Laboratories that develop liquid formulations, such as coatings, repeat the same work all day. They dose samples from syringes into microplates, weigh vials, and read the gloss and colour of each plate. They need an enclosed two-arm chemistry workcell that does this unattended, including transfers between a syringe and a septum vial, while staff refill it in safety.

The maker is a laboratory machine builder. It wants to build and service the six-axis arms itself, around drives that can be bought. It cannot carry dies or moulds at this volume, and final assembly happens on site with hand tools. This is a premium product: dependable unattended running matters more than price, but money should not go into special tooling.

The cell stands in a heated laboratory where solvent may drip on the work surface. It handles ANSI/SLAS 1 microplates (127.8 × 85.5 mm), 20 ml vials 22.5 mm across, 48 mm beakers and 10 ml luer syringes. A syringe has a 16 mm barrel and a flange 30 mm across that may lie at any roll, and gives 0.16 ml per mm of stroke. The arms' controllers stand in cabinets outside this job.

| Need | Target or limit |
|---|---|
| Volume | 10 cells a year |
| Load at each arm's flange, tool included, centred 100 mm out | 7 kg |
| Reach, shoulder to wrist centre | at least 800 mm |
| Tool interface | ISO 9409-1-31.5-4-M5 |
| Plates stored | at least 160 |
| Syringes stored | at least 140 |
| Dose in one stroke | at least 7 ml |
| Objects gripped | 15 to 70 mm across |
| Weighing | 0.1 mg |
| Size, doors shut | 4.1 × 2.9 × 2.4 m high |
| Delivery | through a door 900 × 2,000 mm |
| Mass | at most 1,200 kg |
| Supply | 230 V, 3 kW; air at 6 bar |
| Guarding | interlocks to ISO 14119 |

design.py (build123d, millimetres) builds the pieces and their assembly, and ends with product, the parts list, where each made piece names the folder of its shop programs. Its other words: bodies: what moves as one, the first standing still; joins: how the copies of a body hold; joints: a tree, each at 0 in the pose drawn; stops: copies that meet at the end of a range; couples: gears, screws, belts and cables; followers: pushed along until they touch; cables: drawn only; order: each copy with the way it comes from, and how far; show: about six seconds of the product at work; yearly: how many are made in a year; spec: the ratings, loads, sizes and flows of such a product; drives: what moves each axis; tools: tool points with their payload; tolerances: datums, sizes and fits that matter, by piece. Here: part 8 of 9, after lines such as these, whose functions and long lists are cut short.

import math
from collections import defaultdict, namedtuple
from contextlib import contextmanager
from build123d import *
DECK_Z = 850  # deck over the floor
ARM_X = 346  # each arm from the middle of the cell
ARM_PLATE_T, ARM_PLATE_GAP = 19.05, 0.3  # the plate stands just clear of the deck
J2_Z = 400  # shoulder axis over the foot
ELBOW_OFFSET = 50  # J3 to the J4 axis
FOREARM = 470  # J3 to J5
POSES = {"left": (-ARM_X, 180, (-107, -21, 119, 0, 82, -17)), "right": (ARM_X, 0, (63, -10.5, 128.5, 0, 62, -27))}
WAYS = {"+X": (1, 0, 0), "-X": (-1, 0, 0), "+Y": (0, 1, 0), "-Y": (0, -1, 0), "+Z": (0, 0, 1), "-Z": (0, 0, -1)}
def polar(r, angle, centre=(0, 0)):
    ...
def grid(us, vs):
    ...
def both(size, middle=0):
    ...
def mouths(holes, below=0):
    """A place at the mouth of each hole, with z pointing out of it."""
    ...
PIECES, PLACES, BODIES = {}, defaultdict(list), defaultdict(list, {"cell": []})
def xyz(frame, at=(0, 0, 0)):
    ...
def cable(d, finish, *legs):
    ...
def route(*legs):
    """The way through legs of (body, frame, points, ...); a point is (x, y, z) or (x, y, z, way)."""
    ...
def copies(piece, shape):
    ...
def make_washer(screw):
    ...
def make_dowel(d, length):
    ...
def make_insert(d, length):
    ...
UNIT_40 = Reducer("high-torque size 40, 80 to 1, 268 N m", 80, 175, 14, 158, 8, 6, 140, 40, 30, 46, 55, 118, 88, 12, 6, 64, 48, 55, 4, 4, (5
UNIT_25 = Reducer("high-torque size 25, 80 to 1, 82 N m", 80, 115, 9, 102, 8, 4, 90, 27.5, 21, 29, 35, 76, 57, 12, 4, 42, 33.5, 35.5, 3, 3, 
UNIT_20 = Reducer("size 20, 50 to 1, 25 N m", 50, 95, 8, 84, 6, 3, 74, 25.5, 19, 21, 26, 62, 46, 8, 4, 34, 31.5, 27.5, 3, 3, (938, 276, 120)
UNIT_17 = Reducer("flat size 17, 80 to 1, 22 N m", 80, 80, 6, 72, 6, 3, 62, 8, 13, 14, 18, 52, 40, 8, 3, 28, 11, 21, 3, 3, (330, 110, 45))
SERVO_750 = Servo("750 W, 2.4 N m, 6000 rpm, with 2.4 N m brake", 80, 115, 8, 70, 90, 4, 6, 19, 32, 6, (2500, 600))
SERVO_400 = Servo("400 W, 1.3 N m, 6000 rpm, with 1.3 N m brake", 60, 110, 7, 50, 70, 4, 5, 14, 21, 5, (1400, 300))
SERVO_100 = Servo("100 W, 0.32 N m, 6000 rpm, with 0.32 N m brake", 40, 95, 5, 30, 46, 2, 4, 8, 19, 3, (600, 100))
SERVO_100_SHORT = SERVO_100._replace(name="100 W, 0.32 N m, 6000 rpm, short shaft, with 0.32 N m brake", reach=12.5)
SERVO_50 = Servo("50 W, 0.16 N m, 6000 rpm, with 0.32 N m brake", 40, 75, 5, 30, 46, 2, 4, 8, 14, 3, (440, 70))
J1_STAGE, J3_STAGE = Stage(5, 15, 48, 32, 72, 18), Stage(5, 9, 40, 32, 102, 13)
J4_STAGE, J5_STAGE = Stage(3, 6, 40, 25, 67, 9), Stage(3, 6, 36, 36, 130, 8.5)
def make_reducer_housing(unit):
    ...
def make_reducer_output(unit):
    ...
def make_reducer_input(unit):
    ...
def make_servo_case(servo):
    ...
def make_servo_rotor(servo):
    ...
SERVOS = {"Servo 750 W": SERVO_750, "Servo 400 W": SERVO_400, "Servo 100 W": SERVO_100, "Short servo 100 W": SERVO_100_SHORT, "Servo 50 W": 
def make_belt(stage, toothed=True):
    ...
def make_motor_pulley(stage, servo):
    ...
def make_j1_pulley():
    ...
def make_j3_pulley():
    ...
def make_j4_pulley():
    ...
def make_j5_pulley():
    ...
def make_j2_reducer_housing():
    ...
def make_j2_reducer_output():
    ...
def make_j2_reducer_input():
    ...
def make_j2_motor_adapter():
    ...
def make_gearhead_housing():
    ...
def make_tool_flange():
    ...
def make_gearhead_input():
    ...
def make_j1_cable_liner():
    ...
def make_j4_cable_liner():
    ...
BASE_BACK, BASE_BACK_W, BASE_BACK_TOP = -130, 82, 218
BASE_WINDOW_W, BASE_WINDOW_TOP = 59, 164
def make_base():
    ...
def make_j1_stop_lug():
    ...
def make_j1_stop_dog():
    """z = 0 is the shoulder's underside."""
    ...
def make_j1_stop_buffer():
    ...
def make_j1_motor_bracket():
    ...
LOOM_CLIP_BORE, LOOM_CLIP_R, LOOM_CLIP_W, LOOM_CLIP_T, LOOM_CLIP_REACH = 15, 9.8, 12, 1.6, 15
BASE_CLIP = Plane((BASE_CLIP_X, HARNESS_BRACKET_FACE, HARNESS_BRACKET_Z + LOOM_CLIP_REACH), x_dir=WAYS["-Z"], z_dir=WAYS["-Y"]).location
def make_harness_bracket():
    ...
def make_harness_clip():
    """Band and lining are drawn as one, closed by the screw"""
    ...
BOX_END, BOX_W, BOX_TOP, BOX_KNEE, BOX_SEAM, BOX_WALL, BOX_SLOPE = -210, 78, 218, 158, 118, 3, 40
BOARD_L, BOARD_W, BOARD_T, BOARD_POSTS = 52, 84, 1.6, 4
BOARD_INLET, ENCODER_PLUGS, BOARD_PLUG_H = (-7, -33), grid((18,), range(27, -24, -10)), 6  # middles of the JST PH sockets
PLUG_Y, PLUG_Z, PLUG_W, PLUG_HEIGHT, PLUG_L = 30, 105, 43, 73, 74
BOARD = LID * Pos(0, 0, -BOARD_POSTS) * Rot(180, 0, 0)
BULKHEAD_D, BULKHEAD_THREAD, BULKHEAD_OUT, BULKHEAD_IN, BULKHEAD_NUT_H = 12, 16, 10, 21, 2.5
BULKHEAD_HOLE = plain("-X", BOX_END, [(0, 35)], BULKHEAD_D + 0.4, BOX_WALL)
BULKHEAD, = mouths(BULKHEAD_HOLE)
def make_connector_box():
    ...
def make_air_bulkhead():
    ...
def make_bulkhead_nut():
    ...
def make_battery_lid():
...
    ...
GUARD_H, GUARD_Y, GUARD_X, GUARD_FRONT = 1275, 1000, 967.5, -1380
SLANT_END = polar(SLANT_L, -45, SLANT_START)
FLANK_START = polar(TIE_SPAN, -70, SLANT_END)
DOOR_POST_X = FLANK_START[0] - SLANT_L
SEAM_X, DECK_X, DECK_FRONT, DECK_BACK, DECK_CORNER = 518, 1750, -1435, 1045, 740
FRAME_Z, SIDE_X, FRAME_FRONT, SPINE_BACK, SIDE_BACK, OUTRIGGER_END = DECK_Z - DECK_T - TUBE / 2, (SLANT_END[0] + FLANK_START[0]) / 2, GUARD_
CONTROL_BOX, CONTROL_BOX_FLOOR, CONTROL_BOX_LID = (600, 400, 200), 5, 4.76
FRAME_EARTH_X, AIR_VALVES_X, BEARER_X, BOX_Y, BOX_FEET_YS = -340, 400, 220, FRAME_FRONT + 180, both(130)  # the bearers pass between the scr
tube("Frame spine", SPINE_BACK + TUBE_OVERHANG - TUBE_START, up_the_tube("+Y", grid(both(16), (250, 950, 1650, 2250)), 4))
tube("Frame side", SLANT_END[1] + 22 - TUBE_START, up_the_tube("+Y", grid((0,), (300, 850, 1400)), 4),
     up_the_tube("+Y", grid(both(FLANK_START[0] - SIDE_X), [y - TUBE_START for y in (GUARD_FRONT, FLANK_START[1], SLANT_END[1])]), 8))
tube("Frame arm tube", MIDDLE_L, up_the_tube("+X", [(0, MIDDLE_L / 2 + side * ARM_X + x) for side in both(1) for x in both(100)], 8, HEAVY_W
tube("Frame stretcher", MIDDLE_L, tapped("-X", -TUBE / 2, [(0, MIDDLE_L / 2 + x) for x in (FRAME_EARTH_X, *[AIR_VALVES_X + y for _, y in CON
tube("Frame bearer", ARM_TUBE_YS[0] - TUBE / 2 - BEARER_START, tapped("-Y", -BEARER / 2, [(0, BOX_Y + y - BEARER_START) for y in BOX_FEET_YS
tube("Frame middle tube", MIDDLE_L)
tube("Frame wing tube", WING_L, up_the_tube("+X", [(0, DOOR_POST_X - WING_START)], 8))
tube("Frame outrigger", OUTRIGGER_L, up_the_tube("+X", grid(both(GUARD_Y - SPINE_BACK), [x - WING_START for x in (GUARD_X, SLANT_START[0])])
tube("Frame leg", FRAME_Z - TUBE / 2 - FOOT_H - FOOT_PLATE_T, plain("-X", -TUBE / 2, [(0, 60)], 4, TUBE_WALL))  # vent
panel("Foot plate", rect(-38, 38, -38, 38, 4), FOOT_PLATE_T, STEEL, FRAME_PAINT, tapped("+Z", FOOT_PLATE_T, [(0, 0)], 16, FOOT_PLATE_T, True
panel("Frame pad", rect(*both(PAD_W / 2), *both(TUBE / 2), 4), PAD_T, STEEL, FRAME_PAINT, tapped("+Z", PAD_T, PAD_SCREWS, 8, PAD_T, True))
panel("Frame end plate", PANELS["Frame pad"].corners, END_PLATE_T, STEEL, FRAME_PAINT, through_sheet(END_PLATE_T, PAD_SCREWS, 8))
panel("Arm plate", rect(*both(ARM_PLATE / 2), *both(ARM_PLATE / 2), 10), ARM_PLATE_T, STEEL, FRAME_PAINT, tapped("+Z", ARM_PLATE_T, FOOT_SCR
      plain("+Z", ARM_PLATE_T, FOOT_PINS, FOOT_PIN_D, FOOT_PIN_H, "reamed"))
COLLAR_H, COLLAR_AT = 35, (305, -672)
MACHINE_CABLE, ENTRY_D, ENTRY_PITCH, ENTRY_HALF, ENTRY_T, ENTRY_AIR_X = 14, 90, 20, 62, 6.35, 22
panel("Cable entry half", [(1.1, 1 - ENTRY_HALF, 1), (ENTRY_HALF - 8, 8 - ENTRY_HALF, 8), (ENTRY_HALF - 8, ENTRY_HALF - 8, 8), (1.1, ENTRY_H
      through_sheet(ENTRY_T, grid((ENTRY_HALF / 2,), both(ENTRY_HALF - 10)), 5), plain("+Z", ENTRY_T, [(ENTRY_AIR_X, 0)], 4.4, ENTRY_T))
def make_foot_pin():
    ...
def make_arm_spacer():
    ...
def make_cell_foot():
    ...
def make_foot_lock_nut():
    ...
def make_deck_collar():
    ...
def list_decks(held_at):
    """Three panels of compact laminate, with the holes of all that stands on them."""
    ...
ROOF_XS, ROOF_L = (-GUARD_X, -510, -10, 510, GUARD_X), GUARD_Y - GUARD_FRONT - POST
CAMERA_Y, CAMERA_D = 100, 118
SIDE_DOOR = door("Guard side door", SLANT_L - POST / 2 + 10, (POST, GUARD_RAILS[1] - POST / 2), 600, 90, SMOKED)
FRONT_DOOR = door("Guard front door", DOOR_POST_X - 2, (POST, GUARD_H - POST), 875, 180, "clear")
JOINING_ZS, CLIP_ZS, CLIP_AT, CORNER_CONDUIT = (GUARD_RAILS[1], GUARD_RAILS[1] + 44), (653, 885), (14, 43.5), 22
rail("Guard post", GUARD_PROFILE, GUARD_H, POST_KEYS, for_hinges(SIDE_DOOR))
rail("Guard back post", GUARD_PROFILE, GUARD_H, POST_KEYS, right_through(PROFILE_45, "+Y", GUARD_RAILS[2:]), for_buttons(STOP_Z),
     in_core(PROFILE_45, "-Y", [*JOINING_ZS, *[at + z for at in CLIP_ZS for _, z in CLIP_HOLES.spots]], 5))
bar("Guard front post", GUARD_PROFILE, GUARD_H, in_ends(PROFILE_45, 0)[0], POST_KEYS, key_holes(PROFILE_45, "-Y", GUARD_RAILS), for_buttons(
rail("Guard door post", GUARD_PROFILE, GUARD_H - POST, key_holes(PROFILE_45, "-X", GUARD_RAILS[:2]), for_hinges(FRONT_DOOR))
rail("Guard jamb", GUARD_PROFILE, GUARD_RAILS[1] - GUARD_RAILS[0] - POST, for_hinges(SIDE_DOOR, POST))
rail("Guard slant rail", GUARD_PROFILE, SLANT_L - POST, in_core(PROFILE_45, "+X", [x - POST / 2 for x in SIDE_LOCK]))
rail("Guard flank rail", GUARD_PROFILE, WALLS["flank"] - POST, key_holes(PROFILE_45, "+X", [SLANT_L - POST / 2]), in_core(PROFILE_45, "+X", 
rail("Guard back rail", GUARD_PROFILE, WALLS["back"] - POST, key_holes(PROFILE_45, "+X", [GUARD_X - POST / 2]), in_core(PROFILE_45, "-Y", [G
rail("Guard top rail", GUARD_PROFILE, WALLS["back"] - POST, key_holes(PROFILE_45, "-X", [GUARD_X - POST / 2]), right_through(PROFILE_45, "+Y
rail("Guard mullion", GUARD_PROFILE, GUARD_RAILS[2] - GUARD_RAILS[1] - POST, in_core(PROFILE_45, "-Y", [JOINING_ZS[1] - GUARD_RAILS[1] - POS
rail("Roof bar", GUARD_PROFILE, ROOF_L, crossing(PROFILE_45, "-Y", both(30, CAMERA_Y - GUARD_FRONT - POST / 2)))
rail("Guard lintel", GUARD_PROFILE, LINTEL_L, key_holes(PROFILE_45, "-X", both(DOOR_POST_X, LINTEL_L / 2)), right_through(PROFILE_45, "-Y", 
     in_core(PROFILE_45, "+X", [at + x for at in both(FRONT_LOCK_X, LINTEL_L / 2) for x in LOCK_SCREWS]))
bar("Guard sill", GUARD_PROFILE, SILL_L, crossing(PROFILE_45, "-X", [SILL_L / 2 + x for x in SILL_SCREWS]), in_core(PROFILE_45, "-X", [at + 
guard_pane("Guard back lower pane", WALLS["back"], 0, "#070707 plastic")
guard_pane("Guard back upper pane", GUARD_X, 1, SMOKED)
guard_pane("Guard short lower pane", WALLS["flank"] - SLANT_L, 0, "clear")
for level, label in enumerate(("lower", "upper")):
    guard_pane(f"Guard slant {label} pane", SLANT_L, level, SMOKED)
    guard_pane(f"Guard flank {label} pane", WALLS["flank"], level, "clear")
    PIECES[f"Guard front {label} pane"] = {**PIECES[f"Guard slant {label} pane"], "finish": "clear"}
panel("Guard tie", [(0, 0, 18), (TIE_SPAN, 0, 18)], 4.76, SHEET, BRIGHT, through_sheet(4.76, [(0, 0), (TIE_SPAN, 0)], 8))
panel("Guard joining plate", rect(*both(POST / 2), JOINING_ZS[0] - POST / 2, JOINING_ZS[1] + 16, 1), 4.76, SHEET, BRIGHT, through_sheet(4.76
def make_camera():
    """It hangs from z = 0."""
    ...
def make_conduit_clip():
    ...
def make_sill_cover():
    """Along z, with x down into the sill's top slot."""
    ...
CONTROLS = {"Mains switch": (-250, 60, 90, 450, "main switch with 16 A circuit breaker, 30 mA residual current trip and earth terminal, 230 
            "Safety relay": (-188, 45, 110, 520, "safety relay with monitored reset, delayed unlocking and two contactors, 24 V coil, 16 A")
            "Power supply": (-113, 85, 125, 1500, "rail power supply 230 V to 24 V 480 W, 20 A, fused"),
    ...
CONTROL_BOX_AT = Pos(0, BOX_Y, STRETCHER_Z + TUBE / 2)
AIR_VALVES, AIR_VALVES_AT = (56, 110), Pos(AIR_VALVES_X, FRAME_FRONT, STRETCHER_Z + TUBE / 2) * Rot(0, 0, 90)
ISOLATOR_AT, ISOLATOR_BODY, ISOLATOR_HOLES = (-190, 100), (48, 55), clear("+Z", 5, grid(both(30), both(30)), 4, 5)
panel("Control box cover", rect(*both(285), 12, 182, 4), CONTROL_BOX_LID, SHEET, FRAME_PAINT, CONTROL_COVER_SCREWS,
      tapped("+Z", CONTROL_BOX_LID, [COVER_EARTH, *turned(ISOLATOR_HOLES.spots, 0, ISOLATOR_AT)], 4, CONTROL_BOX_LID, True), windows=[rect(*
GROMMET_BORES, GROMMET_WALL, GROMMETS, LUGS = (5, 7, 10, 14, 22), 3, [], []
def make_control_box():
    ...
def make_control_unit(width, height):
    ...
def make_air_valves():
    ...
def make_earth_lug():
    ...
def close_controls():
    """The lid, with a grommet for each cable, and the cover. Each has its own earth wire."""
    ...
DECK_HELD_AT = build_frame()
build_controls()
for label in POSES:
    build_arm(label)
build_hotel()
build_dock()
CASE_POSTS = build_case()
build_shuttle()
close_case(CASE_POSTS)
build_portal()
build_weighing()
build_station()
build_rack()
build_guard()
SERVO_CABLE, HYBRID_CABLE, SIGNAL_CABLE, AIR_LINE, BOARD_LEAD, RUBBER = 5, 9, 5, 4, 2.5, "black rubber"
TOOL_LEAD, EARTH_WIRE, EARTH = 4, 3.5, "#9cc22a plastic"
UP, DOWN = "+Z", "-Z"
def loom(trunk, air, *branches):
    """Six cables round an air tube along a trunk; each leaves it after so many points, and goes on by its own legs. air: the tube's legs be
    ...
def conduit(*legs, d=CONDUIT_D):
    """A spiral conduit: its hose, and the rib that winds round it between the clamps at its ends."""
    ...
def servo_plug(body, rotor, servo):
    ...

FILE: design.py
def wire_arm(side):
    """The harness: one bundle to each servo, and one bundle and an air tube to the tool. It twists along the axes of J1 and J4, and swings round J2, J3 and J5."""
    base, shoulder, upper, elbow, forearm, wrist, tool = [(body, frame) for body, frame in zip(["cell"] + [f"{side} {link}" for link in LINKS], ARMS[side])]
    contacts, gap, lane = BOX_END + 12, (BASE_WINDOW_W + SERVO_750.square / 2) / 2, -FORK_IN - 19
    cable(SERVO_CABLE, RUBBER, (*base, (contacts, -PLUG_Y, PLUG_Z, "+X"), (BASE_BACK - 8, -gap, 70), (-50, -gap, 34, "+X"), (-6, -24, 30, "+Y"), (-26, 0, 30, "-X")), servo_plug("cell", f"{side} J1 rotor", SERVO_750))
    for k, spot in enumerate([*ENCODER_PLUGS, BOARD_INLET]):  # the board's leads join the harness at the contacts
        y = -math.copysign(PLUG_Y, spot[1]) + 3 * (k % 4) - 4.5
        cable(BOARD_LEAD, "red plastic", ("cell", base[1] * BOARD, (*spot, BOARD_T + BOARD_PLUG_H, UP)), (*base, (contacts + 46, y, 150, DOWN), (contacts, y, PLUG_Z + 19, "-X")))
    trunk = [(*base, (contacts, PLUG_Y, PLUG_Z, "+X"), (BASE_BACK - 6, gap, PLUG_Z, "+X"), (-56, gap, PLUG_Z, "+X")),
             (base[0], base[1] * BASE_CLIP, *[(0, y, LOOM_CLIP_R, "+Y") for y in both(LOOM_CLIP_W / 2)]),
             (*base, (42, 40, 95, (1, -0.2, 0)), (82, 22, 55, (0, -0.3, -1)), (40, 2, 15, (-1, -0.1, 0)), (0, 0, 55, UP)),  # the free loop
             (*shoulder, (0, 0, 240, UP), (0, -25, SHOULDER_SLOT_Z, "-Y"), (0, -78, SHOULDER_SLOT_Z, "-Y"), (-6, -103, 290, (-0.3, 0, 1)), (-56, -103, 340, (-1, 0, 1.1)), (-80, -103, J2_Z, UP)),
             (*upper, (-58, -102, 54, (1, 0, 0.9)), (-10, -72, 63, (0.5, 1, 0)), (-2, -44, 86, (0, 0.4, 1)), (-16, -40, 150, (-0.2, 0, 1)), (-31, -45, 228, UP), (-28, -66, 272, (0, -1, 1)), (-23, lane, 316, (0.1, 0, 1)), (-6, lane, 402, (0.15, 0, 1)), (0, -68, 432, (0, 1, 0.5))),
             (*elbow, (-9, -49, 14, (-0.3, 0.6, 1)), (-12, -30, 44, (0.2, 1, 0.6)), (18, -2, ELBOW_OFFSET, (1, 0.25, 0)), (48, 0, ELBOW_OFFSET, "+X")),
             (*forearm, (244, 0, 0, "+X"))]
    inlet = (forearm[0], forearm[1] * MANIFOLD_INLET, (0, 0, FITTING_L, DOWN))
    loom(trunk,
         ([(base[0], base[1] * BULKHEAD, (0, 0, -BULKHEAD_IN, DOWN)), (*base, (-164, 26, 70, (0, 0.6, 1)))],
          [(*forearm, (262, 10, -15, (0, 0.6, -1)), (244, 16, -32, (-1, -0.1, 0)), (208, 0, -28, (-1, -0.7, 0.3)), (188, FITTINGS_Y, 0, UP)), inlet]),
         (15, (*upper, (-58, -96, 58, (1, 0.2, 1)), (-20, -88, 80, "+X"), (0, -86, 60, DOWN)), servo_plug(upper[0], f"{side} J2 input", SERVO_750)),
         (19, servo_plug(upper[0], f"{side} J3 rotor", SERVO_400)),
         (25, (*elbow, (-30, -34, 56, (-0.3, 1, 0.1))), servo_plug(elbow[0], f"{side} J4 rotor", SERVO_100)),
         (29, servo_plug(forearm[0], f"{side} J5 rotor", SERVO_100)),
         (29, (*forearm, (280, -34, 16, (0.6, -1, 0)), (330, -59.5, 14, "+X"), (FOREARM - 24, -59.5, 12, "+X")), servo_plug(wrist[0], f"{side} J6 input", SERVO_50)),
         (29, (*forearm, (266, -10, 22, (0, -0.6, 1)), (258, -16, 46, UP), (258, -16, 52, UP), (270, 2, 70, (0.6, 1, 0)), (CLAMP_AT[0] - 8, 12, 62, (1, -0.6, -0.3)), (CLAMP_AT[0], -8, CLAMP_Z, "-Y"), (CLAMP_AT[0], -32, CLAMP_Z, "-Y"))))
    socket = TOOL_SOCKET
    conduit((*forearm, (CLAMP_AT[0], -12, CLAMP_Z, "-Y"), (CLAMP_AT[0], -33, CLAMP_Z, "-Y"), (316, -66, 59, (1, -1, -0.5)), (356, -85, 36, (1, -0.2, -0.45)), (424, -90, 12, (1, -0.1, -0.3)), (482, -97, -12, (1, -0.15, -0.6))),
            (*tool, (-114, 0, 6, (0.15, 0, 1)), (-88, 0, socket - 4, (1, 0, 0.35)), (JUNCTION_X - 2, 0, socket, "+X"), (JUNCTION_X + 14, 0, socket, "+X")))
    cable(8, RUBBER, (*forearm, (CLAMP_AT[0] - 12, -46, FOREARM_TOP + 12, "-X"), (252, -68, 32, (-0.6, -0.3, -1)), (252, -70, -26, (0.5, 0, -1)), (320, -70, -36, (1, 0, 0.1)), (430, -72, -26, "+X"), (474, -64, -54, (0, 0.5, -1))),
          (*tool, (-30, -58, -12, (1, -0.2, 0.2)), (-14, -50, 14, (-0.7, 0.3, 1)), (-44, -JUNCTION_W, socket - 6, "+Y")))
    cable(TOOL_LEAD, RUBBER, (*tool, (39, 0, socket, "+X"), (72, 8, socket - 4, (1, 0.8, -0.4)), (PUSHER_X[1] - 12, PUSHER_Y[0] - 7, PUSHER_Z[0] + 66, "+Y")))  # plunger drive
    cable(TOOL_LEAD, RUBBER, (*tool, (31, -10, socket + 4, (1, -0.3, 0)), (56, -26, SENSOR_END + 6, (0.5, -0.3, 1)), (GRIPPER_L + 15, -40, CROSS_END - 2, UP), (GRIPPER_L + 15, 3 - GRIPPER_W, CROSS_END + 12, "+Y")))  # gripper
    ports, purges = [(tool[0], tool[1] * mouths(holes)[0]) for holes in SENSOR_PORTS], [(tool[0], tool[1] * at) for at in mouths(GRIPPER_HOLES[1])]
    out, into = (0, 0, FITTING_L, UP), (0, 0, FITTING_L, DOWN)
    cable(AIR_LINE, RUBBER, (*tool, (-36, -JUNCTION_W, socket - 10, "-Y"), (-20, -52, socket - 8, (1, -0.6, 0))), (*ports[1], into))
    cable(AIR_LINE, RUBBER, (*ports[0], out), (*tool, (66, -14, 24, (0, 1, -0.3)), (50, PUSHER_Y[0], 26, "+Y")))
    for port, purge in zip(ports[2:], purges):
        middle = (Vector(xyz(port[1], (0, 0, FITTING_L + 16))) + Vector(xyz(purge[1], (0, 0, FITTING_L + 22)))) / 2
        cable(AIR_LINE, RUBBER, (*port, out), (tool[0], Location(), tuple(middle)), (*purge, into))
    for x, y in FITTINGS:  # air lines from the manifold to the tool
        cable(AIR_LINE, RUBBER, (*forearm, (x, y - 15, MANIFOLD_TOP + 19, "-Y"), (x + 20, y - 34, MANIFOLD_TOP + 17, "+X"), (CLAMP_AT[0] - 12, -46, FOREARM_TOP + 12, "+X")))
    for y in both(PLUG_Y):
        x, top = BOX_END + 24 - PLUG_L, PLUG_Z + PLUG_HEIGHT / 2 + 12
        drop = (-ARM_X, ENTRY_PITCH * (0.5 if y > 0 else -1.5))
        lane = xyz(base[1], (0, y, 0))[1] / 2 + xyz(base[1])[0] / 10
        cable(MACHINE_CABLE, RUBBER, (*base, (x, y, top, UP), ((x + drop[0]) / 2, (y + drop[1]) / 2, top + 48, "-X"), (*drop, top, DOWN), (*drop, -ARM_PLATE_T - DECK_T - 80, DOWN)), away(lane, MACHINE_CABLE))
    x, z = ENTRY_AIR_X - ARM_X, BULKHEAD_HOLE.spots[0][1]
    feed(AIR_LINE, "blue plastic", None, "Air valves", (base[0], base[1] * BULKHEAD, (0, 0, BULKHEAD_OUT, UP)), (*base, (x + z, 0, z, "-X"), (x, 0, 0, DOWN), (x, 0, -ARM_PLATE_T - DECK_T - 80, DOWN)))


def dress_arm(side):
    """A sensor cable clipped down the outside, from the forearm to the deck."""
    _, shoulder, upper, _, forearm, _, _ = [(body, frame) for body, frame in zip(["cell"] + [f"{side} {link}" for link in LINKS], ARMS[side])]
    on_fork, on_shoulder = -FORK_W - 6, -SHOULDER_W - 6
    feed(7, RUBBER, (ARM_X + 250, -60), "Cell computer", (*forearm, (CLAMP_AT[0] - 12, -46, FOREARM_TOP + 12, "-X"), (190, -84, 52, (-1, -0.3, 0))),
         (*upper, (2, on_fork, 493, "-X"), (-62, on_fork, 460, (-0.4, 0, -1)), (-68, on_fork, 354, DOWN), (-23, on_fork, 272, (1, 0, -0.8)), (150, -118, 171, (0.6, -0.2, -1))),
         (*shoulder, (110, on_shoulder, 500, (-1, 0, -0.4)), (0, on_shoulder, 486, "-X"), (-50, on_shoulder - 14, 420, DOWN)))


TERMINALS = defaultdict(list)


def away(x, d):
    """The leg by which a cable leaves the cell, along the floor to the back."""
    return "cell", Location(), (x, 200, 640, "+Y"), (x, 420, 400, DOWN), (x, 600, d / 2, "+Y"), (x, DECK_BACK, d / 2, "+Y")


def into_box(d, unit):
    """The leg through a grommet of its own down to a unit's terminals. A unit's grommets stand in a row, by turns before and behind its middle."""
    if unit == "Air valves":
        TERMINALS[unit].append(d)
        y = 10 * len(TERMINALS[unit]) - 55
        return "cell", AIR_VALVES_AT, (0, y, AIR_VALVES[1] + 140, DOWN), (0, y, AIR_VALVES[1], DOWN)
    x, _, height, *_ = CONTROLS[unit]
    bore, taken = min(size for size in GROMMET_BORES if size >= d), TERMINALS[unit]
    y = (-1) ** len(taken) * (sum(taken[len(taken) % 2::2]) + bore / 2 + 7)
    taken.append(bore + 14)
    GROMMETS.append(((x, y), bore))
    return "cell", CONTROL_BOX_AT, (x, y, CONTROL_BOX[2] + 50, DOWN), (x, y, CONTROL_BOX[2] - 8, DOWN), (x, y / 2.5, CONTROL_BOX_FLOOR + height, DOWN)


def from_outside(d, finish, unit, *end):
    """end: where it goes from its grommet, if not to that unit."""
    body, frame, *points = away(CONTROLS[unit][0] if unit in CONTROLS else AIR_VALVES_X, d)
    last = into_box(d, unit)
    cable(d, finish, *[reverse((body, frame, point)) for point in points[::-1]], *([last[:-1], *end] if end else [last]))


def feed(d, finish, bore, unit, *legs):
    """A cable that goes down through the deck (at a bore of its own, if one is given) and on under it to a unit of the control box."""
    if bore and bore not in [spot for spot, _ in DECK_BORES]:
        DECK_BORES.append((bore, 24))
    legs = [*legs, *([("cell", DECK, (*bore, 4, DOWN), (*bore, -DECK_T - 10, DOWN))] if bore else [])]
    x, y, _ = route(*legs)[-1][1]
    last = into_box(d, unit)
    lane = BOX_Y + last[2][1] / 1.5
    under = [(x, y, DECK_Z - 110, DOWN)] if math.hypot(x, y) > 100 else []
    under += [(x - math.copysign(170, x), y, 690, (-x, 0, 0))] if abs(x) > SIDE_X else []
    under += [(math.copysign(SEAM_X + 90, x), lane, 660), (math.copysign(SEAM_X - 90, x), lane, 640)] if abs(x) > SEAM_X else []
    cable(d, finish, *legs, ("cell", Location(), *under), last)

def wire_cell():
    deck, (x, y) = ("cell", DECK), COLLAR_AT

    def collar(dx, dy):
        return (x + dx, y + dy, COLLAR_H, (0.15, 0, -1)), (x + dx, y + dy, -DECK_T - 10, DOWN)

    isolator, (switch_x, _, switch_h, *_) = CONTROL_BOX_AT * on("Y", -CONTROL_BOX[1] / 2 - CONTROL_BOX_LID + ISOLATOR_BODY[1], ISOLATOR_AT), CONTROLS["Mains switch"]
    from_outside(10, RUBBER, "Mains switch", ("cell", isolator, (0, 14, -50, UP), (0, 14, 0, UP)))  # mains cord
    cable(8, RUBBER, ("cell", isolator, (0, -14, 0, DOWN), (-20, 0, -40, (-1, 1, -1))), ("cell", CONTROL_BOX_AT, (switch_x, -40, 135, "+Y"), (switch_x, -10, CONTROL_BOX_FLOOR + switch_h, DOWN)))
    from_outside(7, RUBBER, "Safety relay")  # stop circuit of the arms' controllers
    from_outside(6, RUBBER, "Cell computer")  # their network
    from_outside(8, "blue plastic", "Air valves")  # shop air
    body, frame, *points = into_box(SIGNAL_CABLE, "Air valves")
    cable(SIGNAL_CABLE, RUBBER, *[reverse((body, frame, point)) for point in points[::-1]], into_box(SIGNAL_CABLE, "Cell computer"))
    cable(EARTH_WIRE, EARTH, ("cell", LUGS[1], (15, 0, 2.4, "+X"), (40, 0, 40, UP), (20, 0, CONTROL_BOX[2] + 50, (-0.3, 0, 1))), into_box(EARTH_WIRE, "Mains switch"))  # the frame's earth
    names = list(CONTROLS)
    for k, (a, b) in enumerate(((0, 1), (0, 2), (1, 3), (1, 4), (2, 1), (2, 6), (1, 5), (6, 5), (6, 3), (6, 4), (1, 6))):  # links inside the box
        (x0, _, h0, *_), (x1, _, h1, *_) = CONTROLS[names[a]], CONTROLS[names[b]]
        lane = (-1) ** k * (48 - k // 2 * 3)
        cable(3, "blue plastic", ("cell", CONTROL_BOX_AT * Pos(0, lane, CONTROL_BOX_FLOOR), (x0, 0, h0, UP), ((x0 + x1) / 2, 0, 186), (x1, 0, h1, DOWN)))

    # Hotel.
    floor, hole = HOTEL_FLOOR_Z, HOTEL_WAY
    down = (*hole, floor + COLLAR_H + 5, DOWN)
    feed(SIGNAL_CABLE, RUBBER, hole, "Stepper driver", (*deck, (CAROUSEL[0] - 165, CAROUSEL[1], floor + 30, "-X"), (hole[0] - 15, -480, floor + 40, "-Y"), (hole[0], hole[1] + 45, floor + 80, "-Y"), down))
    behind, rise = (LIFT[0] - 70, LIFT[1]), (hole[0] + 40, LIFT[1] + 60, floor + 85, (-1, 1, 0))
    feed(SIGNAL_CABLE, RUBBER, hole, "Stepper driver", (*deck, (LIFT[0] - 21, LIFT[1], floor + LIFT_H - 35, "-X"), (*behind, floor + LIFT_H - 90, DOWN), (*behind, floor + 140, DOWN), rise, down))
    chain = [(LIFT[0] + 70, LIFT[1] - 28, floor + 380, UP), (LIFT[0] + 15, LIFT[1] - 40, floor + 440, "-X"), (LIFT[0] - 50, LIFT[1] - 28, floor + 370, DOWN), (LIFT[0] - 70, LIFT[1] - 12, floor + 140, DOWN), rise, down]
    low = floor + LIFT_LOW + BRACKET_T
    handler, lying = DECK * Pos(*HANDLER, low), floor + 8
    feed(12, "grey plastic", hole, "Stepper driver", ("lift", handler, (6, SWIVEL_W / 2, 14, "+Y"), (16, 66, -12, (0.4, 0, -1))),  # its slack lies on the floor
         (*deck, (HANDLER[0] + 30, HANDLER[1] + 66, floor + 70, DOWN), (HANDLER[0] - 6, HANDLER[1] + 50, lying, (-1, -0.8, 0)), (LIFT[0] + 50, LIFT[1] - 26, lying, (-1, -0.4, 0)), (LIFT[0] - 10, LIFT[1] - 48, lying + 8, "-X"), (LIFT[0] - 200, LIFT[1], lying + 20), rise, down))
    feed(SIGNAL_CABLE, "grey plastic", hole, "Stepper driver", ("swivel", handler * Rot(0, 0, -SWIVEL_RANGE[0]), (-30, 20, SWIVEL_TOP + 6, "+Y")), ("lift", handler, (-40, -72, 110, (-0.5, 0, 1))), (*deck, *chain))
    corner, left_top = (GUARD_X + CLIP_AT[0], GUARD_Y - POST / 2 - CLIP_AT[1]), CLIP_ZS[1] + 20
    hose, under_bar = (-GUARD_X - 5, -100), GUARD_H - POST - 6
    cable(32, "black plastic", (*deck, (*hose, HOTEL_TOP + HOTEL_SKIN, UP), (*hose, under_bar - 12, UP)))
    cable(8, RUBBER, (*deck, (*hose, under_bar - 12, UP), (hose[0], hose[1] + 60, under_bar, "+Y"), (hose[0], GUARD_Y - 170, under_bar, "+Y"), (-corner[0], corner[1], GUARD_H - 160, DOWN), (-corner[0], corner[1], left_top, DOWN)))
    feed(SIGNAL_CABLE, RUBBER, (RACK[0] - 230, RACK[1]), "Stepper driver", (*deck, (RACK[0] - 165, RACK[1], 30, "-X"), (RACK[0] - 204, RACK[1], 30, "-X")))

    # Shuttle, readers and spectrometer.
    feed(HYBRID_CABLE, RUBBER, (DRIVE_X + 130, BEAM_Y + 102), "Shuttle driver", reverse(servo_plug("cell", "shuttle rotor", SHUTTLE_SERVO)), (*deck, (DRIVE_X + 130, BEAM_Y + 102, 60, DOWN)))
    along = [(137, -684, 139, "+X"), (204, -682, 130), (265, -677, 87)]
    feed(9, RUBBER, None, "Cell computer", ("cell", DECK * DROP_READER, (0, 0, -SMALL_READER[2] - 10, DOWN)), (*deck, (-156, -712, 24, "+Y"), (-150, -668, 70, UP), (-80, -676, 146, "+X"), *along, *collar(-8, -8)))
    def under_beam(k):
        """The way of the portal's k-th line, from the tie between the uprights back under the beam to the collar."""
        u, v = polar(3.5 + k // 4 * 3, 100 * k)
        return *deck, (PORTAL_X + u, -796, 134 + v, "+Y"), (PORTAL_X + 24, -722 + u, 140 + v, (0.7, 1, 0)), *[(a, b + u + 8, c + v, *way) for a, b, c, *way in along], *collar(u - 6, v + 9)

    for k, (side, way) in enumerate(zip(AIR_SLIDES, (1, -1))):
        lane = PORTAL_X - 7 * way
        feed(SIGNAL_CABLE, RUBBER, None, "Cell computer", (f"{side} reader", READERS[side], (READER_W / 2 + 8, *READER_SOCKET, "+X")), (f"{side} reader", DECK, (lane + 8 * way, BEAM_Y - 40, 296 + 8 * k, "-Y")),
             (*deck, (lane, -800, 270, (0, -0.3, -1)), (lane, -812, 200, DOWN), (PORTAL_X, -814, 150, (0, 0.3, -1))), under_beam(k))
        for n, (port, finish) in enumerate(zip(mouths(AIR_SLIDE_PORTS[side]), (RUBBER, "blue plastic"))):
            feed(AIR_LINE, finish, None, "Air valves", ("cell", AIR_SLIDES[side] * port, (0, 0, FITTING_L, UP)), (*deck, (PORTAL_X - 3 * way, -818, 118 + 20 * n, (0, 1, 1 - 1.3 * n))), under_beam(2 + 2 * k + n))
        feed(3, "grey plastic", None, "Cell computer", ("cell", AIR_SLIDES[side], (way * (AIR_SLIDE_W + 2), 9, 108, DOWN)), (*deck, (PORTAL_X - 12 * way, -846, 86, (way, 0, 0)), (PORTAL_X, -834, 112, (0, 0.5, 1))), under_beam(6 + k))  # reed switches
    feed(10, RUBBER, None, "Cell computer", ("spectrometer", DECK * Pos(METER_X, METER_Y, METER_Z), (-36, 36, 0, (-0.6, -0.6, -0.6))),
         (*deck, (202, -828, 206, DOWN), (256, -836, 150, "+X"), (344, -820, 196, (1, 0.5, 0.3)), (372, -770, 160, (0, 0.5, -1)), (325, -700, 110, (-0.5, 0.4, -1)), *collar(8, -6)))
    feed(SIGNAL_CABLE, RUBBER, None, "Cell computer", ("carrier", DECK, (PROBE_X, ARM_YS[0] - 3, SWING_ARM_Z - 31, "+Y")), (*deck, (345, -820, 196), (356, -764, 150), (335, -700, 115, (-0.3, 0.4, -1)), *collar(11, 7)))

    # Weigh cell, vial sensor and syringe station.
    socket = WEIGH_AT[0] + WEIGH_SIZE[0] / 2 + 12
    feed(9, RUBBER, (-460, -430), "Cell computer", (*deck, (socket, WEIGH_AT[1], 52, "+X"), (SHIELD_X[1] + 8, WEIGH_AT[1], 52, "+X"), (-466, -456, 44, (0.4, 1, -0.6))))
    feed(14, RUBBER, (-810, -338), "Cell computer", (*deck, (VIAL_X - 22, STAND_Y, STAND_H - 36, "-X"), (-740, STAND_Y, 162, "-X"), (-810, STAND_Y, 90, DOWN)))
    bore = (90, STATION_Y + 10)
    feed(HYBRID_CABLE, RUBBER, bore, "Station driver", reverse(servo_plug("cell", "station rotor", SHUTTLE_SERVO)))
    front, chain_z = STATION_Y - STATION_W - 16, STATION_TOP - 2
    cable(6, "blue plastic", ("station", DECK, (14, STATION_Y - 22, STATION_TOP + 8, "-Y"), (30, front, STATION_TOP + 18, UP), (0, front, STATION_TOP + 34, "-X"), (-31, front, STATION_TOP + 16, DOWN), (6, front, chain_z, "+X")))
    hose = (HOSE_CLIP[0] + CLIP_AT[0], STATION_Y - STATION_W - HOSE_BRACKET_T - CLIP_AT[1])
    conduit(("station", DECK, (6, front, chain_z, "+X"), (12, front, chain_z, "+X")), (*deck, (84, front, chain_z - 2, "+X"), (120, front, BED_TOP + 14, DOWN), (120, front, BED_Z, DOWN), (120, front, BED_Z - 6, DOWN)), d=14)  # cable chain
    mouth, wrap = HOSE_CLIP[1] + 14, [(-142, front - 3, 366, (-0.3, 0, -1)), (-120, front, 341, "+X"), (-70, front, 346, "+X"), (-58, front, 347, "+X")]
    cable(CORNER_CONDUIT, "black plastic", (*deck, (*hose, mouth, DOWN), (*hose, 4, DOWN)))
    feed(6, "blue plastic", hose, "Air valves", (*deck, (120, front, BED_Z - 6, DOWN), (hose[0] + 4, hose[1], mouth, DOWN)))
    feed(AIR_LINE, "red plastic", hose, "Air valves", ("cell", DECK * Pos(0, STATION_Y, 0) * HEAD_ELBOW, (0, -15, 19, "-Y")),
         (*deck, (-150, front - 3, 380, (0.6, 0, -1)), *wrap, (-30, front + 20, 351, "+X"), (50, front + 20, 351, "+X"), (hose[0] - 4, hose[1], mouth, (0.4, 0, -1)), (hose[0] - 4, hose[1], mouth - 30, DOWN)))
    cable(9, "black plastic", (*deck, *wrap))  # spiral wrap

    # Camera, door locks and buttons; a conduit runs down in front of each back corner.
    for side in both(1):
        top = [(ROOF_XS[2], CAMERA_Y + CAMERA_D / 2, GUARD_H - POST - 20, "+Y"), (ROOF_XS[2], GUARD_Y - 140, GUARD_H - POST - 6, "+Y"), (side * 120, GUARD_Y - 34, GUARD_H - POST - 6, "+X"), (side * 890, GUARD_Y - 34, GUARD_H - POST - 6, "+X")]
        if side > 0:
            cable(SIGNAL_CABLE, RUBBER, (*deck, *top, (*corner, GUARD_H - 120, DOWN)))
        spot = (side * corner[0], corner[1])
        DECK_BORES.append((spot, 30))
        feed(CORNER_CONDUIT, "black plastic", spot, "Cell computer" if side > 0 else "Power supply", (*deck, (*spot, GUARD_H - 120 if side > 0 else left_top, DOWN)))
    drops = [hole, (-SLANT_END[0] + 62, SLANT_END[1] - 8), (-FLANK_START[0] + 64, FLANK_START[1] - 76), *grid(both(DOOR_POST_X), (GUARD_FRONT + 50,))]
    for (lock, *lower), spot in zip(DOOR_LOCKS, drops):
        start = Vector(xyz(DECK.inverse() * lock, (0, POST / 2 + 28, -LOCK_H / 2 - 4)))
        run = Vector(*spot, start.Z) - start
        feed(SIGNAL_CABLE, RUBBER, spot, "Safety relay", ("cell", lock, (0, POST / 2 + 9, -LOCK_H / 2, "+Y")),
             (*deck, *[(*(start + run * share), tuple(run)) for share in (0.1, 0.5, 0.9)], (*spot, start.Z - 60, DOWN), (*spot, floor + 60, DOWN)))
        for lock in lower:  # its lead runs along the deck to the same hole
            start = Vector(xyz(DECK.inverse() * lock, (0, POST / 2 + 28, -LOCK_H / 2 + 4)))
            way = (Vector(*spot, start.Z) - start).normalized()
            down = Vector(*spot, start.Z) - way * 7
            feed(SIGNAL_CABLE, RUBBER, None, "Safety relay", ("cell", lock, (0, POST / 2 + 9, -LOCK_H / 2, "+Y")),
                 (*deck, (*(start + way * 40), tuple(way)), (*(down - way * 30), tuple(way)), (down.X, down.Y, start.Z - 30, DOWN), (down.X, down.Y, -DECK_T - 10, DOWN)))
    for button in PLACES["Stop button"] + PLACES["Reset button"]:
        x, y, _ = xyz(button, (44, 0, 30))
        feed(SIGNAL_CABLE, RUBBER, None, "Safety relay", ("cell", button, (34, 0, 30, "+X"), (52, -22, 30, "-Y")), (*deck, (x, y, -DECK_T - 10, DOWN)))


def reverse(leg):
    """A plug as the start of a cable."""
    body, frame, (*at, way) = leg
    return body, frame, (*at, [-v for v in WAYS[way]])


for label in POSES:
    wire_arm(label)
dress_arm("right")
wire_cell()
close_controls()
list_decks(DECK_HELD_AT)

if __name__ == "__main__":
    assembly = Compound(children=[
        *copies("Foot plate", make_panel(PANELS["Foot plate"])),  # Foot plate

        *copies("Frame leg", make_bar(BARS["Frame leg"])),  # Frame leg
        *copies("Frame spine", make_bar(BARS["Frame spine"])),  # Frame spine
        *copies("Frame side", make_bar(BARS["Frame side"])),  # Frame side
        *copies("Frame stretcher", make_bar(BARS["Frame stretcher"])),  # Frame stretcher
        *copies("Frame middle tube", make_bar(BARS["Frame middle tube"])),  # Frame middle tube
        *copies("Frame arm tube", make_bar(BARS["Frame arm tube"])),  # Frame arm tube
        *copies("Frame bearer", make_bar(BARS["Frame bearer"])),  # Frame bearer
        *copies("Frame wing tube", make_bar(BARS["Frame wing tube"])),  # Frame wing tube
        *copies("Frame outrigger", make_bar(BARS["Frame outrigger"])),  # Frame outrigger
        *copies("Frame pad", make_panel(PANELS["Frame pad"])),  # Frame pad
        *copies("Frame end plate", make_panel(PANELS["Frame end plate"])),  # Frame end plate
        *copies("Cable entry half", make_panel(PANELS["Cable entry half"])),  # Cable entry half
        *copies("Cell foot", make_cell_foot()),  # Cell foot
        *copies("Foot lock nut", make_foot_lock_nut()),  # Foot lock nut
        *copies("Middle deck", make_panel(PANELS["Middle deck"])),  # Middle deck
        *copies("Left deck", make_panel(PANELS["Left deck"])),  # Left deck
        *copies("Right deck", make_panel(PANELS["Right deck"])),  # Right deck
        *copies("Arm spacer", make_arm_spacer()),  # Arm spacer
        *copies("Arm plate", make_panel(PANELS["Arm plate"])),  # Arm plate
        *copies("Foot pin", make_foot_pin()),  # Foot pin
        *copies("Deck collar", make_deck_collar()),  # Deck collar
        *copies("Control box", make_control_box()),  # Control box
        *copies("Mains switch", make_control_unit(*CONTROLS["Mains switch"][1:3])),  # Mains switch
        *copies("Safety relay", make_control_unit(*CONTROLS["Safety relay"][1:3])),  # Safety relay
        *copies("Power supply", make_control_unit(*CONTROLS["Power supply"][1:3])),  # Power supply
        *copies("Shuttle driver", make_control_unit(*CONTROLS["Shuttle driver"][1:3])),  # Shuttle driver
        *copies("Station driver", make_control_unit(*CONTROLS["Station driver"][1:3])),  # Station driver
        *copies("Stepper driver", make_control_unit(*CONTROLS["Stepper driver"][1:3])),  # Stepper driver
        *copies("Cell computer", make_control_unit(*CONTROLS["Cell computer"][1:3])),  # Cell computer
        *copies("Earth lug", make_earth_lug()),  # Earth lug
        *copies("Air valves", make_air_valves()),  # Air valves
        *copies("Base", make_base()),  # Base
        *copies("Harness bracket", make_harness_bracket()),  # Harness bracket
        *copies("Harness clip", make_harness_clip()),  # Harness clip
        *copies("Dowel 6x16", make_dowel(6, 16)),  # Dowel 6x16
        *copies("J1 belt shim", make_panel(PANELS["J1 belt shim"])),  # J1 belt shim
        *copies("Reducer 40 housing", make_reducer_housing(UNIT_40)),  # Reducer 40 housing
        *copies("Reducer 40 output", make_reducer_output(UNIT_40)),  # Reducer 40 output
        *copies("Reducer 40 input", make_reducer_input(UNIT_40)),  # Reducer 40 input
        *copies("J1 pulley", make_j1_pulley()),  # J1 pulley
        *copies("J1 motor bracket", make_j1_motor_bracket()),  # J1 motor bracket
        *copies("Servo 750 W case", make_servo_case(SERVO_750)),  # Servo 750 W case
        *copies("Servo 750 W rotor", make_servo_rotor(SERVO_750)),  # Servo 750 W rotor
        *copies("J1 motor pulley", make_motor_pulley(J1_STAGE, SERVOS["Servo 750 W"])),  # J1 motor pulley
        *copies("J1 belt", make_belt(J1_STAGE)),  # J1 belt
        *copies("Connector box", make_connector_box()),  # Connector box
        *copies("Insert M3x6", make_insert(3, 6)),  # Insert M3x6
        *copies("Insert M4x6", make_insert(4, 6)),  # Insert M4x6
        *copies("Machine cable plug", make_machine_cable_plug()),  # Machine cable plug
        *copies("Air bulkhead", make_air_bulkhead()),  # Air bulkhead
        *copies("Bulkhead nut", make_bulkhead_nut()),  # Bulkhead nut
        *copies("Battery lid", make_battery_lid()),  # Battery lid
        *copies("Insert M3x4", make_insert(3, 4)),  # Insert M3x4
        *copies("Battery board", make_battery_board()),  # Battery board
        *copies("J1 cable liner", make_j1_cable_liner()),  # J1 cable liner
        *copies("J1 stop ring", make_panel(PANELS["J1 stop ring"])),  # J1 stop ring
        *copies("J1 stop lug", make_j1_stop_lug()),  # J1 stop lug
        *copies("J1 stop dog", make_j1_stop_dog()),  # J1 stop dog
        *copies("J1 stop buffer", make_j1_stop_buffer()),  # J1 stop buffer
        *copies("Shoulder", make_shoulder()),  # Shoulder
        *copies("Shoulder floor plate", make_shoulder_floor_plate()),  # Shoulder floor plate
        *copies("Upper arm", make_upper_arm()),  # Upper arm
        *copies("J2 reducer housing", make_j2_reducer_housing()),  # J2 reducer housing
        *copies("J2 reducer output", make_j2_reducer_output()),  # J2 reducer output
        *copies("J2 reducer input", make_j2_reducer_input()),  # J2 reducer input
        *copies("J2 motor adapter", make_j2_motor_adapter()),  # J2 motor adapter
        *copies("Shoulder cable cheek", make_shoulder_cable_cheek()),  # Shoulder cable cheek
        *copies("Stop bolt", make_stop_bolt()),  # Stop bolt
        *copies("Shoulder cover", make_shoulder_cover()),  # Shoulder cover
        *copies("Reducer 25 housing", make_reducer_housing(UNIT_25)),  # Reducer 25 housing
        *copies("Reducer 25 output", make_reducer_output(UNIT_25)),  # Reducer 25 output
        *copies("Reducer 25 input", make_reducer_input(UNIT_25)),  # Reducer 25 input
        *copies("J3 pulley", make_j3_pulley()),  # J3 pulley
        *copies("J3 motor plate", make_j3_motor_plate()),  # J3 motor plate
        *copies("Servo 400 W case", make_servo_case(SERVO_400)),  # Servo 400 W case
        *copies("Servo 400 W rotor", make_servo_rotor(SERVO_400)),  # Servo 400 W rotor
        *copies("J3 motor pulley", make_motor_pulley(J3_STAGE, SERVOS["Servo 400 W"])),  # J3 motor pulley
        *copies("J3 belt", make_belt(J3_STAGE)),  # J3 belt
        *copies("Left fork cover", make_left_fork_cover()),  # Left fork cover
        *copies("Origin mark plate", make_origin_mark_plate()),  # Origin mark plate
        *copies("Upper arm back plate", make_upper_arm_back_plate()),  # Upper arm back plate
        *copies("Elbow", make_elbow()),  # Elbow
        *copies("Reducer 20 housing", make_reducer_housing(UNIT_20)),  # Reducer 20 housing
        *copies("Reducer 20 output", make_reducer_output(UNIT_20)),  # Reducer 20 output
        *copies("Reducer 20 input", make_reducer_input(UNIT_20)),  # Reducer 20 input
        *copies("J4 pulley", make_j4_pulley()),  # J4 pulley
        *copies("J4 motor bracket", make_j4_motor_bracket()),  # J4 motor bracket
        *copies("Servo 100 W case", make_servo_case(SERVO_100)),  # Servo 100 W case
        *copies("Servo 100 W rotor", make_servo_rotor(SERVO_100)),  # Servo 100 W rotor
        *copies("J4 motor pulley", make_motor_pulley(J4_STAGE, SERVOS["Servo 100 W"])),  # J4 motor pulley
        *copies("J4 belt", make_belt(J4_STAGE)),  # J4 belt
        *copies("Elbow hood", make_elbow_hood()),  # Elbow hood
        *copies("Fork cable cheek", make_fork_cable_cheek()),  # Fork cable cheek
        *copies("Right fork cover", make_right_fork_cover()),  # Right fork cover
        *copies("J4 cable liner", make_j4_cable_liner()),  # J4 cable liner
        *copies("Forearm", make_forearm()),  # Forearm
        *copies("Reducer 17 housing", make_reducer_housing(UNIT_17)),  # Reducer 17 housing
        *copies("Reducer 17 output", make_reducer_output(UNIT_17)),  # Reducer 17 output
        *copies("Reducer 17 input", make_reducer_input(UNIT_17)),  # Reducer 17 input
        *copies("J5 pulley", make_j5_pulley()),  # J5 pulley
        *copies("J5 motor plate", make_j5_motor_plate()),  # J5 motor plate
        *copies("Short servo 100 W case", make_servo_case(SERVO_100_SHORT)),  # Short servo 100 W case
        *copies("Short servo 100 W rotor", make_servo_rotor(SERVO_100_SHORT)),  # Short servo 100 W rotor
        *copies("J5 motor pulley", make_motor_pulley(J5_STAGE, SERVOS["Short servo 100 W"])),  # J5 motor pulley
        *copies("J5 belt", make_belt(J5_STAGE)),  # J5 belt
        *copies("Wrist", make_wrist()),  # Wrist
        *copies("Reducer 14 housing", make_gearhead_housing()),  # Reducer 14 housing
        *copies("Tool flange", make_tool_flange()),  # Tool flange
        *copies("Reducer 14 input", make_gearhead_input()),  # Reducer 14 input
        *copies("Servo 50 W case", make_servo_case(SERVO_50)),  # Servo 50 W case
        *copies("Servo 50 W rotor", make_servo_rotor(SERVO_50)),  # Servo 50 W rotor
        *copies("Wrist side plate", make_wrist_side_plate()),  # Wrist side plate
        *copies("Wrist cover", make_panel(PANELS["Wrist cover"])),  # Wrist cover
        *copies("Forearm cover", make_forearm_cover()),  # Forearm cover
        *copies("Valve cover", make_valve_cover()),  # Valve cover
        *copies("Conduit clamp", make_conduit_clamp()),  # Conduit clamp
        *copies("Air manifold", make_air_manifold()),  # Air manifold
        *copies("Gallery plug, thread sealant", make_gallery_plug()),  # Gallery plug, thread sealant

        *copies("Air elbow", make_air_elbow()),  # Air elbow
        *copies("Tool adapter", make_tool_adapter()),  # Tool adapter
        *copies("Flange dowel", make_flange_dowel()),  # Flange dowel
        *copies("Collision sensor", make_collision_sensor()),  # Collision sensor
        *copies("Push-in fitting", make_push_in_fitting()),  # Push-in fitting
        *copies("Tool spacer", make_tool_spacer()),  # Tool spacer
        *copies("Tool cross plate", make_tool_cross_plate()),  # Tool cross plate
        *copies("Gripper body", make_gripper_body()),  # Gripper body
        *copies("Gripper jaw", make_gripper_jaw()),  # Gripper jaw
        *copies("Gripper pinion", make_gripper_pinion()),  # Gripper pinion
        *copies("Plunger drive body", make_plunger_drive_body()),  # Plunger drive body
        *copies("Plunger drive rod", make_plunger_drive_rod()),  # Plunger drive rod
        *copies("Plunger hook", make_plunger_hook()),  # Plunger hook
        *copies("Plunger fork", make_panel(PANELS["Plunger fork"])),  # Plunger fork
        *copies("Gripper finger", make_gripper_finger()),  # Gripper finger
        *copies("Finger pad", make_finger_pad()),  # Finger pad
        *copies("Junction lid", make_panel(PANELS["Junction lid"])),  # Junction lid
        *copies("Hotel side rail", make_bar(BARS["Hotel side rail"])),  # Hotel side rail
        *copies("Hotel mullion", make_bar(BARS["Hotel mullion"])),  # Hotel mullion
        *copies("Hotel sill", make_bar(BARS["Hotel sill"])),  # Hotel sill
        *copies("Hotel cross rail", make_bar(BARS["Hotel cross rail"])),  # Hotel cross rail
        *copies("Hotel post", make_bar(BARS["Hotel post"])),  # Hotel post
        *copies("Hotel foot", make_hotel_foot()),  # Hotel foot
        *copies("Hotel floor", make_panel(PANELS["Hotel floor"])),  # Hotel floor
        *copies("Lift column", make_lift_column()),  # Lift column
        *copies("Lift slider", make_lift_slider()),  # Lift slider
        *copies("Lift bracket", make_lift_bracket()),  # Lift bracket
        *copies("Swivel case", make_swivel_case()),  # Swivel case
        *copies("Swivel table", make_swivel_table()),  # Swivel table
        *copies("Shovel slide base", make_shovel_slide_base()),  # Shovel slide base
        *copies("Shovel slide table", make_shovel_slide_table()),  # Shovel slide table
        *copies("Shovel blade", make_panel(PANELS["Shovel blade"])),  # Shovel blade
        *copies("Shovel pin", make_cone_pin(*SHOVEL_PIN)),  # Shovel pin
        *copies("Rotary table case", make_rotary_table_case()),  # Rotary table case
        *copies("Rotary table output", make_rotary_table_output()),  # Rotary table output
        *copies("Carousel disc", make_panel(PANELS["Carousel disc"])),  # Carousel disc
        *copies("Stacker", make_stacker()),  # Stacker
        *copies("Hotel front panel", make_panel(PANELS["Hotel front panel"])),  # Hotel front panel
        *copies("Hotel side panel", make_panel(PANELS["Hotel side panel"])),  # Hotel side panel
        *copies("Hotel header", make_panel(PANELS["Hotel header"])),  # Hotel header
        *copies("Hotel back panel", make_panel(PANELS["Hotel back panel"])),  # Hotel back panel
        *copies("Hotel roof", make_panel(PANELS["Hotel roof"])),  # Hotel roof
        *copies("Door lock", make_door_lock()),  # Door lock
        *copies("Hotel door", make_panel(PANELS["Hotel door"])),  # Hotel door
        *copies("Hotel door rail", make_bar(BARS["Hotel door rail"])),  # Hotel door rail
        *copies("Hotel door hinge stile", make_bar(BARS["Hotel door hinge stile"])),  # Hotel door hinge stile
        *copies("Hotel door handle stile", make_bar(BARS["Hotel door handle stile"])),  # Hotel door handle stile
        *copies("Bridge handle", make_bridge_handle()),  # Bridge handle
        *copies("Lock target", make_lock_target()),  # Lock target
        *copies("One-way screw", make_one_way_screw()),  # One-way screw
        *copies("Hinge washer", make_washer(6)),  # Hinge washer
        *copies("Door hinge 90 fixed leaf", make_door_hinge_fixed_leaf(90)),  # Door hinge 90 fixed leaf
        *copies("Door hinge 90 moving leaf", make_door_hinge_moving_leaf()),  # Door hinge 90 moving leaf
        *copies("Dock plate", make_panel(PANELS["Dock plate"])),  # Dock plate
        *copies("Dock block", make_bar(BARS["Dock block"])),  # Dock block
        *copies("Dock link", make_panel(PANELS["Dock link"])),  # Dock link
        *copies("Dock arm", make_bar(BARS["Dock arm"])),  # Dock arm
        *copies("Case long bottom rail", make_bar(BARS["Case long bottom rail"])),  # Case long bottom rail
        *copies("Case short bottom rail", make_bar(BARS["Case short bottom rail"])),  # Case short bottom rail
        *copies("Case jamb", make_bar(BARS["Case jamb"])),  # Case jamb
        *copies("Case low rail", make_bar(BARS["Case low rail"])),  # Case low rail
        *copies("Case post", make_bar(BARS["Case post"])),  # Case post
        *copies("Deck washer M6", make_washer(6)),  # Deck washer M6
        *copies("Shuttle beam", make_bar(BARS["Shuttle beam"])),  # Shuttle beam
        *copies("Shuttle end block", make_shuttle_end_block()),  # Shuttle end block
        *copies("Idler pulley", make_idler_pulley()),  # Idler pulley
        *copies("Idler axle", make_idler_axle()),  # Idler axle
        *copies("Idler bearing outer ring", make_idler_bearing_outer_ring()),  # Idler bearing outer ring
        *copies("Idler bearing inner ring", make_idler_bearing_inner_ring()),  # Idler bearing inner ring
        *copies("Dock end plate", make_panel(PANELS["Dock end plate"])),  # Dock end plate
        *copies("Shuttle pulley", make_shuttle_pulley()),  # Shuttle pulley
        *copies("Long servo 100 W case", make_long_servo_100_w_case()),  # Long servo 100 W case
        *copies("Long servo 100 W rotor", make_long_servo_100_w_rotor()),  # Long servo 100 W rotor
        *copies("Beam leg", make_beam_leg()),  # Beam leg
        *copies("Belt clamp", make_belt_clamp()),  # Belt clamp
        *copies("Shuttle belt", make_shuttle_belt()),  # Shuttle belt
        *copies("Idler cover", make_panel(PANELS["Idler cover"])),  # Idler cover
        *copies("Shuttle rail", make_shuttle_rail()),  # Shuttle rail
        *copies("Shuttle rail block", make_shuttle_rail_block()),  # Shuttle rail block
        *copies("Rubber buffer", make_rubber_buffer()),  # Rubber buffer
        *copies("Shuttle carriage", make_shuttle_carriage()),  # Shuttle carriage
        *copies("Nest pin", make_cone_pin(*NEST_PIN)),  # Nest pin
        *copies("Nest side clamp", make_nest_side_clamp()),  # Nest side clamp
        *copies("Ball plunger", make_ball_plunger()),  # Ball plunger
        *copies("Plunger ball", make_plunger_ball()),  # Plunger ball
        *copies("Carriage apron", make_panel(PANELS["Carriage apron"])),  # Carriage apron
        *copies("Reader drop bracket", make_reader_drop_bracket()),  # Reader drop bracket
        *copies("Small code reader", make_small_code_reader()),  # Small code reader
        *copies("Microplate", make_microplate()),  # Microplate
        *copies("Case long pane", make_panel(PANELS["Case long pane"])),  # Case long pane
        *copies("Case short pane", make_panel(PANELS["Case short pane"])),  # Case short pane
        *copies("Case corner", make_case_corner()),  # Case corner
        *copies("Case long top rail", make_bar(BARS["Case long top rail"])),  # Case long top rail
        *copies("Case short top rail", make_bar(BARS["Case short top rail"])),  # Case short top rail
        *copies("Case top pane", make_panel(PANELS["Case top pane"])),  # Case top pane
        *copies("Carrier rail", make_bar(BARS["Carrier rail"])),  # Carrier rail
        *copies("Carrier drop", make_bar(BARS["Carrier drop"])),  # Carrier drop
        *copies("Profile cap", make_profile_cap()),  # Profile cap
        *copies("Carrier arm", make_bar(BARS["Carrier arm"])),  # Carrier arm
        *copies("Carrier grip", make_carrier_grip()),  # Carrier grip
        *copies("Probe plate", make_panel(PANELS["Probe plate"])),  # Probe plate
        *copies("Door probe", make_door_probe()),  # Door probe
        *copies("Spectrometer plate", make_panel(PANELS["Spectrometer plate"])),  # Spectrometer plate
        *copies("Spectrometer", make_spectrometer()),  # Spectrometer
        *copies("Carrier hinge fixed leaf", make_carrier_hinge_fixed_leaf()),  # Carrier hinge fixed leaf
        *copies("Carrier hinge moving leaf", make_carrier_hinge_moving_leaf()),  # Carrier hinge moving leaf
        *copies("Carrier stub", make_bar(BARS["Carrier stub"])),  # Carrier stub
        *copies("Carrier slider", make_carrier_slider()),  # Carrier slider
        *copies("Carrier bracket", make_carrier_bracket()),  # Carrier bracket
        *copies("Carrier pad", make_carrier_pad()),  # Carrier pad
        *copies("Star knob", make_star_knob()),  # Star knob
        *copies("Portal cross rail", make_bar(BARS["Portal cross rail"])),  # Portal cross rail
        *copies("Portal gusset", make_portal_gusset()),  # Portal gusset
        *copies("Portal upright", make_bar(BARS["Portal upright"])),  # Portal upright
        *copies("Portal guard", make_panel(PANELS["Portal guard"])),  # Portal guard
        *copies("Portal guard return", make_panel(PANELS["Portal guard return"])),  # Portal guard return
        *copies("Portal top rail", make_bar(BARS["Portal top rail"])),  # Portal top rail
        *copies("Portal rail cap", make_portal_rail_cap()),  # Portal rail cap
        *copies("Portal foot bracket", make_portal_foot_bracket()),  # Portal foot bracket
        *copies("Reader arm", make_bar(BARS["Reader arm"])),  # Reader arm
        *copies("Gloss reader", make_gloss_reader()),  # Gloss reader
        *copies("Air slide body", make_air_slide_body()),  # Air slide body
        *copies("Air slide table", make_air_slide_table()),  # Air slide table
        *copies("Slot nut 20", make_slot_nut(PROFILE_20)),  # Slot nut 20
        *copies("Slot nut 30", make_slot_nut(PROFILE_30)),  # Slot nut 30
        *copies("Portal side rail", make_bar(BARS["Portal side rail"])),  # Portal side rail
        *copies("Weigh cell", make_weigh_cell()),  # Weigh cell
        *copies("Shield front", make_panel(PANELS["Shield front"])),  # Shield front
        *copies("Shield side", make_panel(PANELS["Shield side"])),  # Shield side
        *copies("Shield top", make_panel(PANELS["Shield top"])),  # Shield top
        *copies("Vial stand", make_bar(BARS["Vial stand"])),  # Vial stand
        *copies("Vial arm", make_panel(PANELS["Vial arm"])),  # Vial arm
        *copies("Vial stand head", make_bar(BARS["Vial stand head"])),  # Vial stand head
        *copies("Vial stand cap", make_vial_stand_cap()),  # Vial stand cap
        *copies("Vial stand bracket", make_vial_stand_bracket()),  # Vial stand bracket
        *copies("Beaker fork", make_panel(PANELS["Beaker fork"])),  # Beaker fork
        *copies("Vial sensor", make_vial_sensor()),  # Vial sensor
        *copies("Vial cup", make_vial_cup()),  # Vial cup
        *copies("Station column", make_bar(BARS["Station column"])),  # Station column
        *copies("Deck washer M8", make_washer(8)),  # Deck washer M8

        *copies("Station apron", make_panel(PANELS["Station apron"])),  # Station apron
        *copies("Slide plate", make_panel(PANELS["Slide plate"])),  # Slide plate
        *copies("Hose bracket", make_panel(PANELS["Hose bracket"])),  # Hose bracket
        *copies("Station bed", make_station_bed()),  # Station bed
        *copies("Syringe head", make_syringe_head()),  # Syringe head
        *copies("Port O-ring", make_port_o_ring()),  # Port O-ring
        *copies("Barrel clamp", make_barrel_clamp()),  # Barrel clamp
        *copies("Barrel clamp jaw", make_barrel_clamp_jaw()),  # Barrel clamp jaw
        *copies("Station tail block", make_station_tail_block()),  # Station tail block
        *copies("Screw bush", make_screw_bush()),  # Screw bush
        *copies("Station rod", make_station_rod()),  # Station rod
        *copies("Station slide", make_station_slide()),  # Station slide
        *copies("Rod bush", make_rod_bush()),  # Rod bush
        *copies("Ball screw", make_ball_screw()),  # Ball screw
        *copies("Ball nut", make_ball_nut()),  # Ball nut
        *copies("Plunger clamp", make_plunger_clamp()),  # Plunger clamp
        *copies("Plunger clamp left jaw", make_plunger_clamp_jaw(-1)),  # Plunger clamp left jaw
        *copies("Plunger clamp right jaw", make_plunger_clamp_jaw(1)),  # Plunger clamp right jaw
        *copies("Station drive plate", make_station_drive_plate()),  # Station drive plate
        *copies("Screw support housing", make_screw_support_housing()),  # Screw support housing
        *copies("Screw support sleeve", make_screw_support_sleeve()),  # Screw support sleeve
        *copies("Parallel key", make_parallel_key()),  # Parallel key
        *copies("Screw pulley", make_motor_pulley(STATION_STAGE, SCREW_END)),  # Screw pulley
        *copies("Station belt", make_station_belt()),  # Station belt
        *copies("Rack disc", make_panel(PANELS["Rack disc"])),  # Rack disc
        *copies("Rack post", make_rack_post()),  # Rack post
        *copies("Tube end", make_tube_end()),  # Tube end
        *copies("Rack upright", make_bar(BARS["Rack upright"])),  # Rack upright
        *copies("Rack top", make_panel(PANELS["Rack top"])),  # Rack top
        *copies("Rack shelf", make_rack_shelf()),  # Rack shelf
        *copies("Rack shelf cheek", make_panel(PANELS["Rack shelf cheek"])),  # Rack shelf cheek
        *copies("Syringe", make_syringe()),  # Syringe
        *copies("Guard back rail", make_bar(BARS["Guard back rail"])),  # Guard back rail
        *copies("Guard top rail", make_bar(BARS["Guard top rail"])),  # Guard top rail
        *copies("Guard mullion", make_bar(BARS["Guard mullion"])),  # Guard mullion
        *copies("Guard back upper pane", make_panel(PANELS["Guard back upper pane"])),  # Guard back upper pane
        *copies("Guard back lower pane", make_panel(PANELS["Guard back lower pane"])),  # Guard back lower pane
        *copies("Guard back post", make_bar(BARS["Guard back post"])),  # Guard back post
        *copies("Guard joining plate", make_panel(PANELS["Guard joining plate"])),  # Guard joining plate
        *copies("Conduit clip", make_conduit_clip()),  # Conduit clip
        *copies("Guard slant rail", make_bar(BARS["Guard slant rail"])),  # Guard slant rail
        *copies("Guard slant upper pane", make_panel(PANELS["Guard slant upper pane"])),  # Guard slant upper pane
        *copies("Guard post", make_bar(BARS["Guard post"])),  # Guard post
        *copies("Guard flank rail", make_bar(BARS["Guard flank rail"])),  # Guard flank rail
        *copies("Guard flank upper pane", make_panel(PANELS["Guard flank upper pane"])),  # Guard flank upper pane
        *copies("Guard jamb", make_bar(BARS["Guard jamb"])),  # Guard jamb
        *copies("Guard short lower pane", make_panel(PANELS["Guard short lower pane"])),  # Guard short lower pane
        *copies("Guard front post", make_bar(BARS["Guard front post"])),  # Guard front post
        *copies("Guard slant lower pane", make_panel(PANELS["Guard slant lower pane"])),  # Guard slant lower pane
        *copies("Guard flank lower pane", make_panel(PANELS["Guard flank lower pane"])),  # Guard flank lower pane
        *copies("Guard lintel", make_bar(BARS["Guard lintel"])),  # Guard lintel
        *copies("Guard door post", make_bar(BARS["Guard door post"])),  # Guard door post
        *copies("Guard front upper pane", make_panel(PANELS["Guard slant upper pane"])),  # Guard front upper pane
        *copies("Guard front lower pane", make_panel(PANELS["Guard slant lower pane"])),  # Guard front lower pane
        *copies("Guard sill", make_bar(BARS["Guard sill"])),  # Guard sill
        *copies("Sill cover", make_sill_cover()),  # Sill cover
        *copies("Roof bar", make_bar(BARS["Roof bar"])),  # Roof bar
        *copies("Guard tie", make_panel(PANELS["Guard tie"])),  # Guard tie
        *copies("Camera", make_camera()),  # Camera
        *copies("Guard side door", make_panel(PANELS["Guard side door"])),  # Guard side door
        *copies("Guard side door rail", make_bar(BARS["Guard side door rail"])),  # Guard side door rail
        *copies("Guard side door hinge stile", make_bar(BARS["Guard side door hinge stile"])),  # Guard side door hinge stile
        *copies("Guard side door handle stile", make_bar(BARS["Guard side door handle stile"])),  # Guard side door handle stile
        *copies("Door hinge 180 fixed leaf", make_door_hinge_fixed_leaf(180)),  # Door hinge 180 fixed leaf
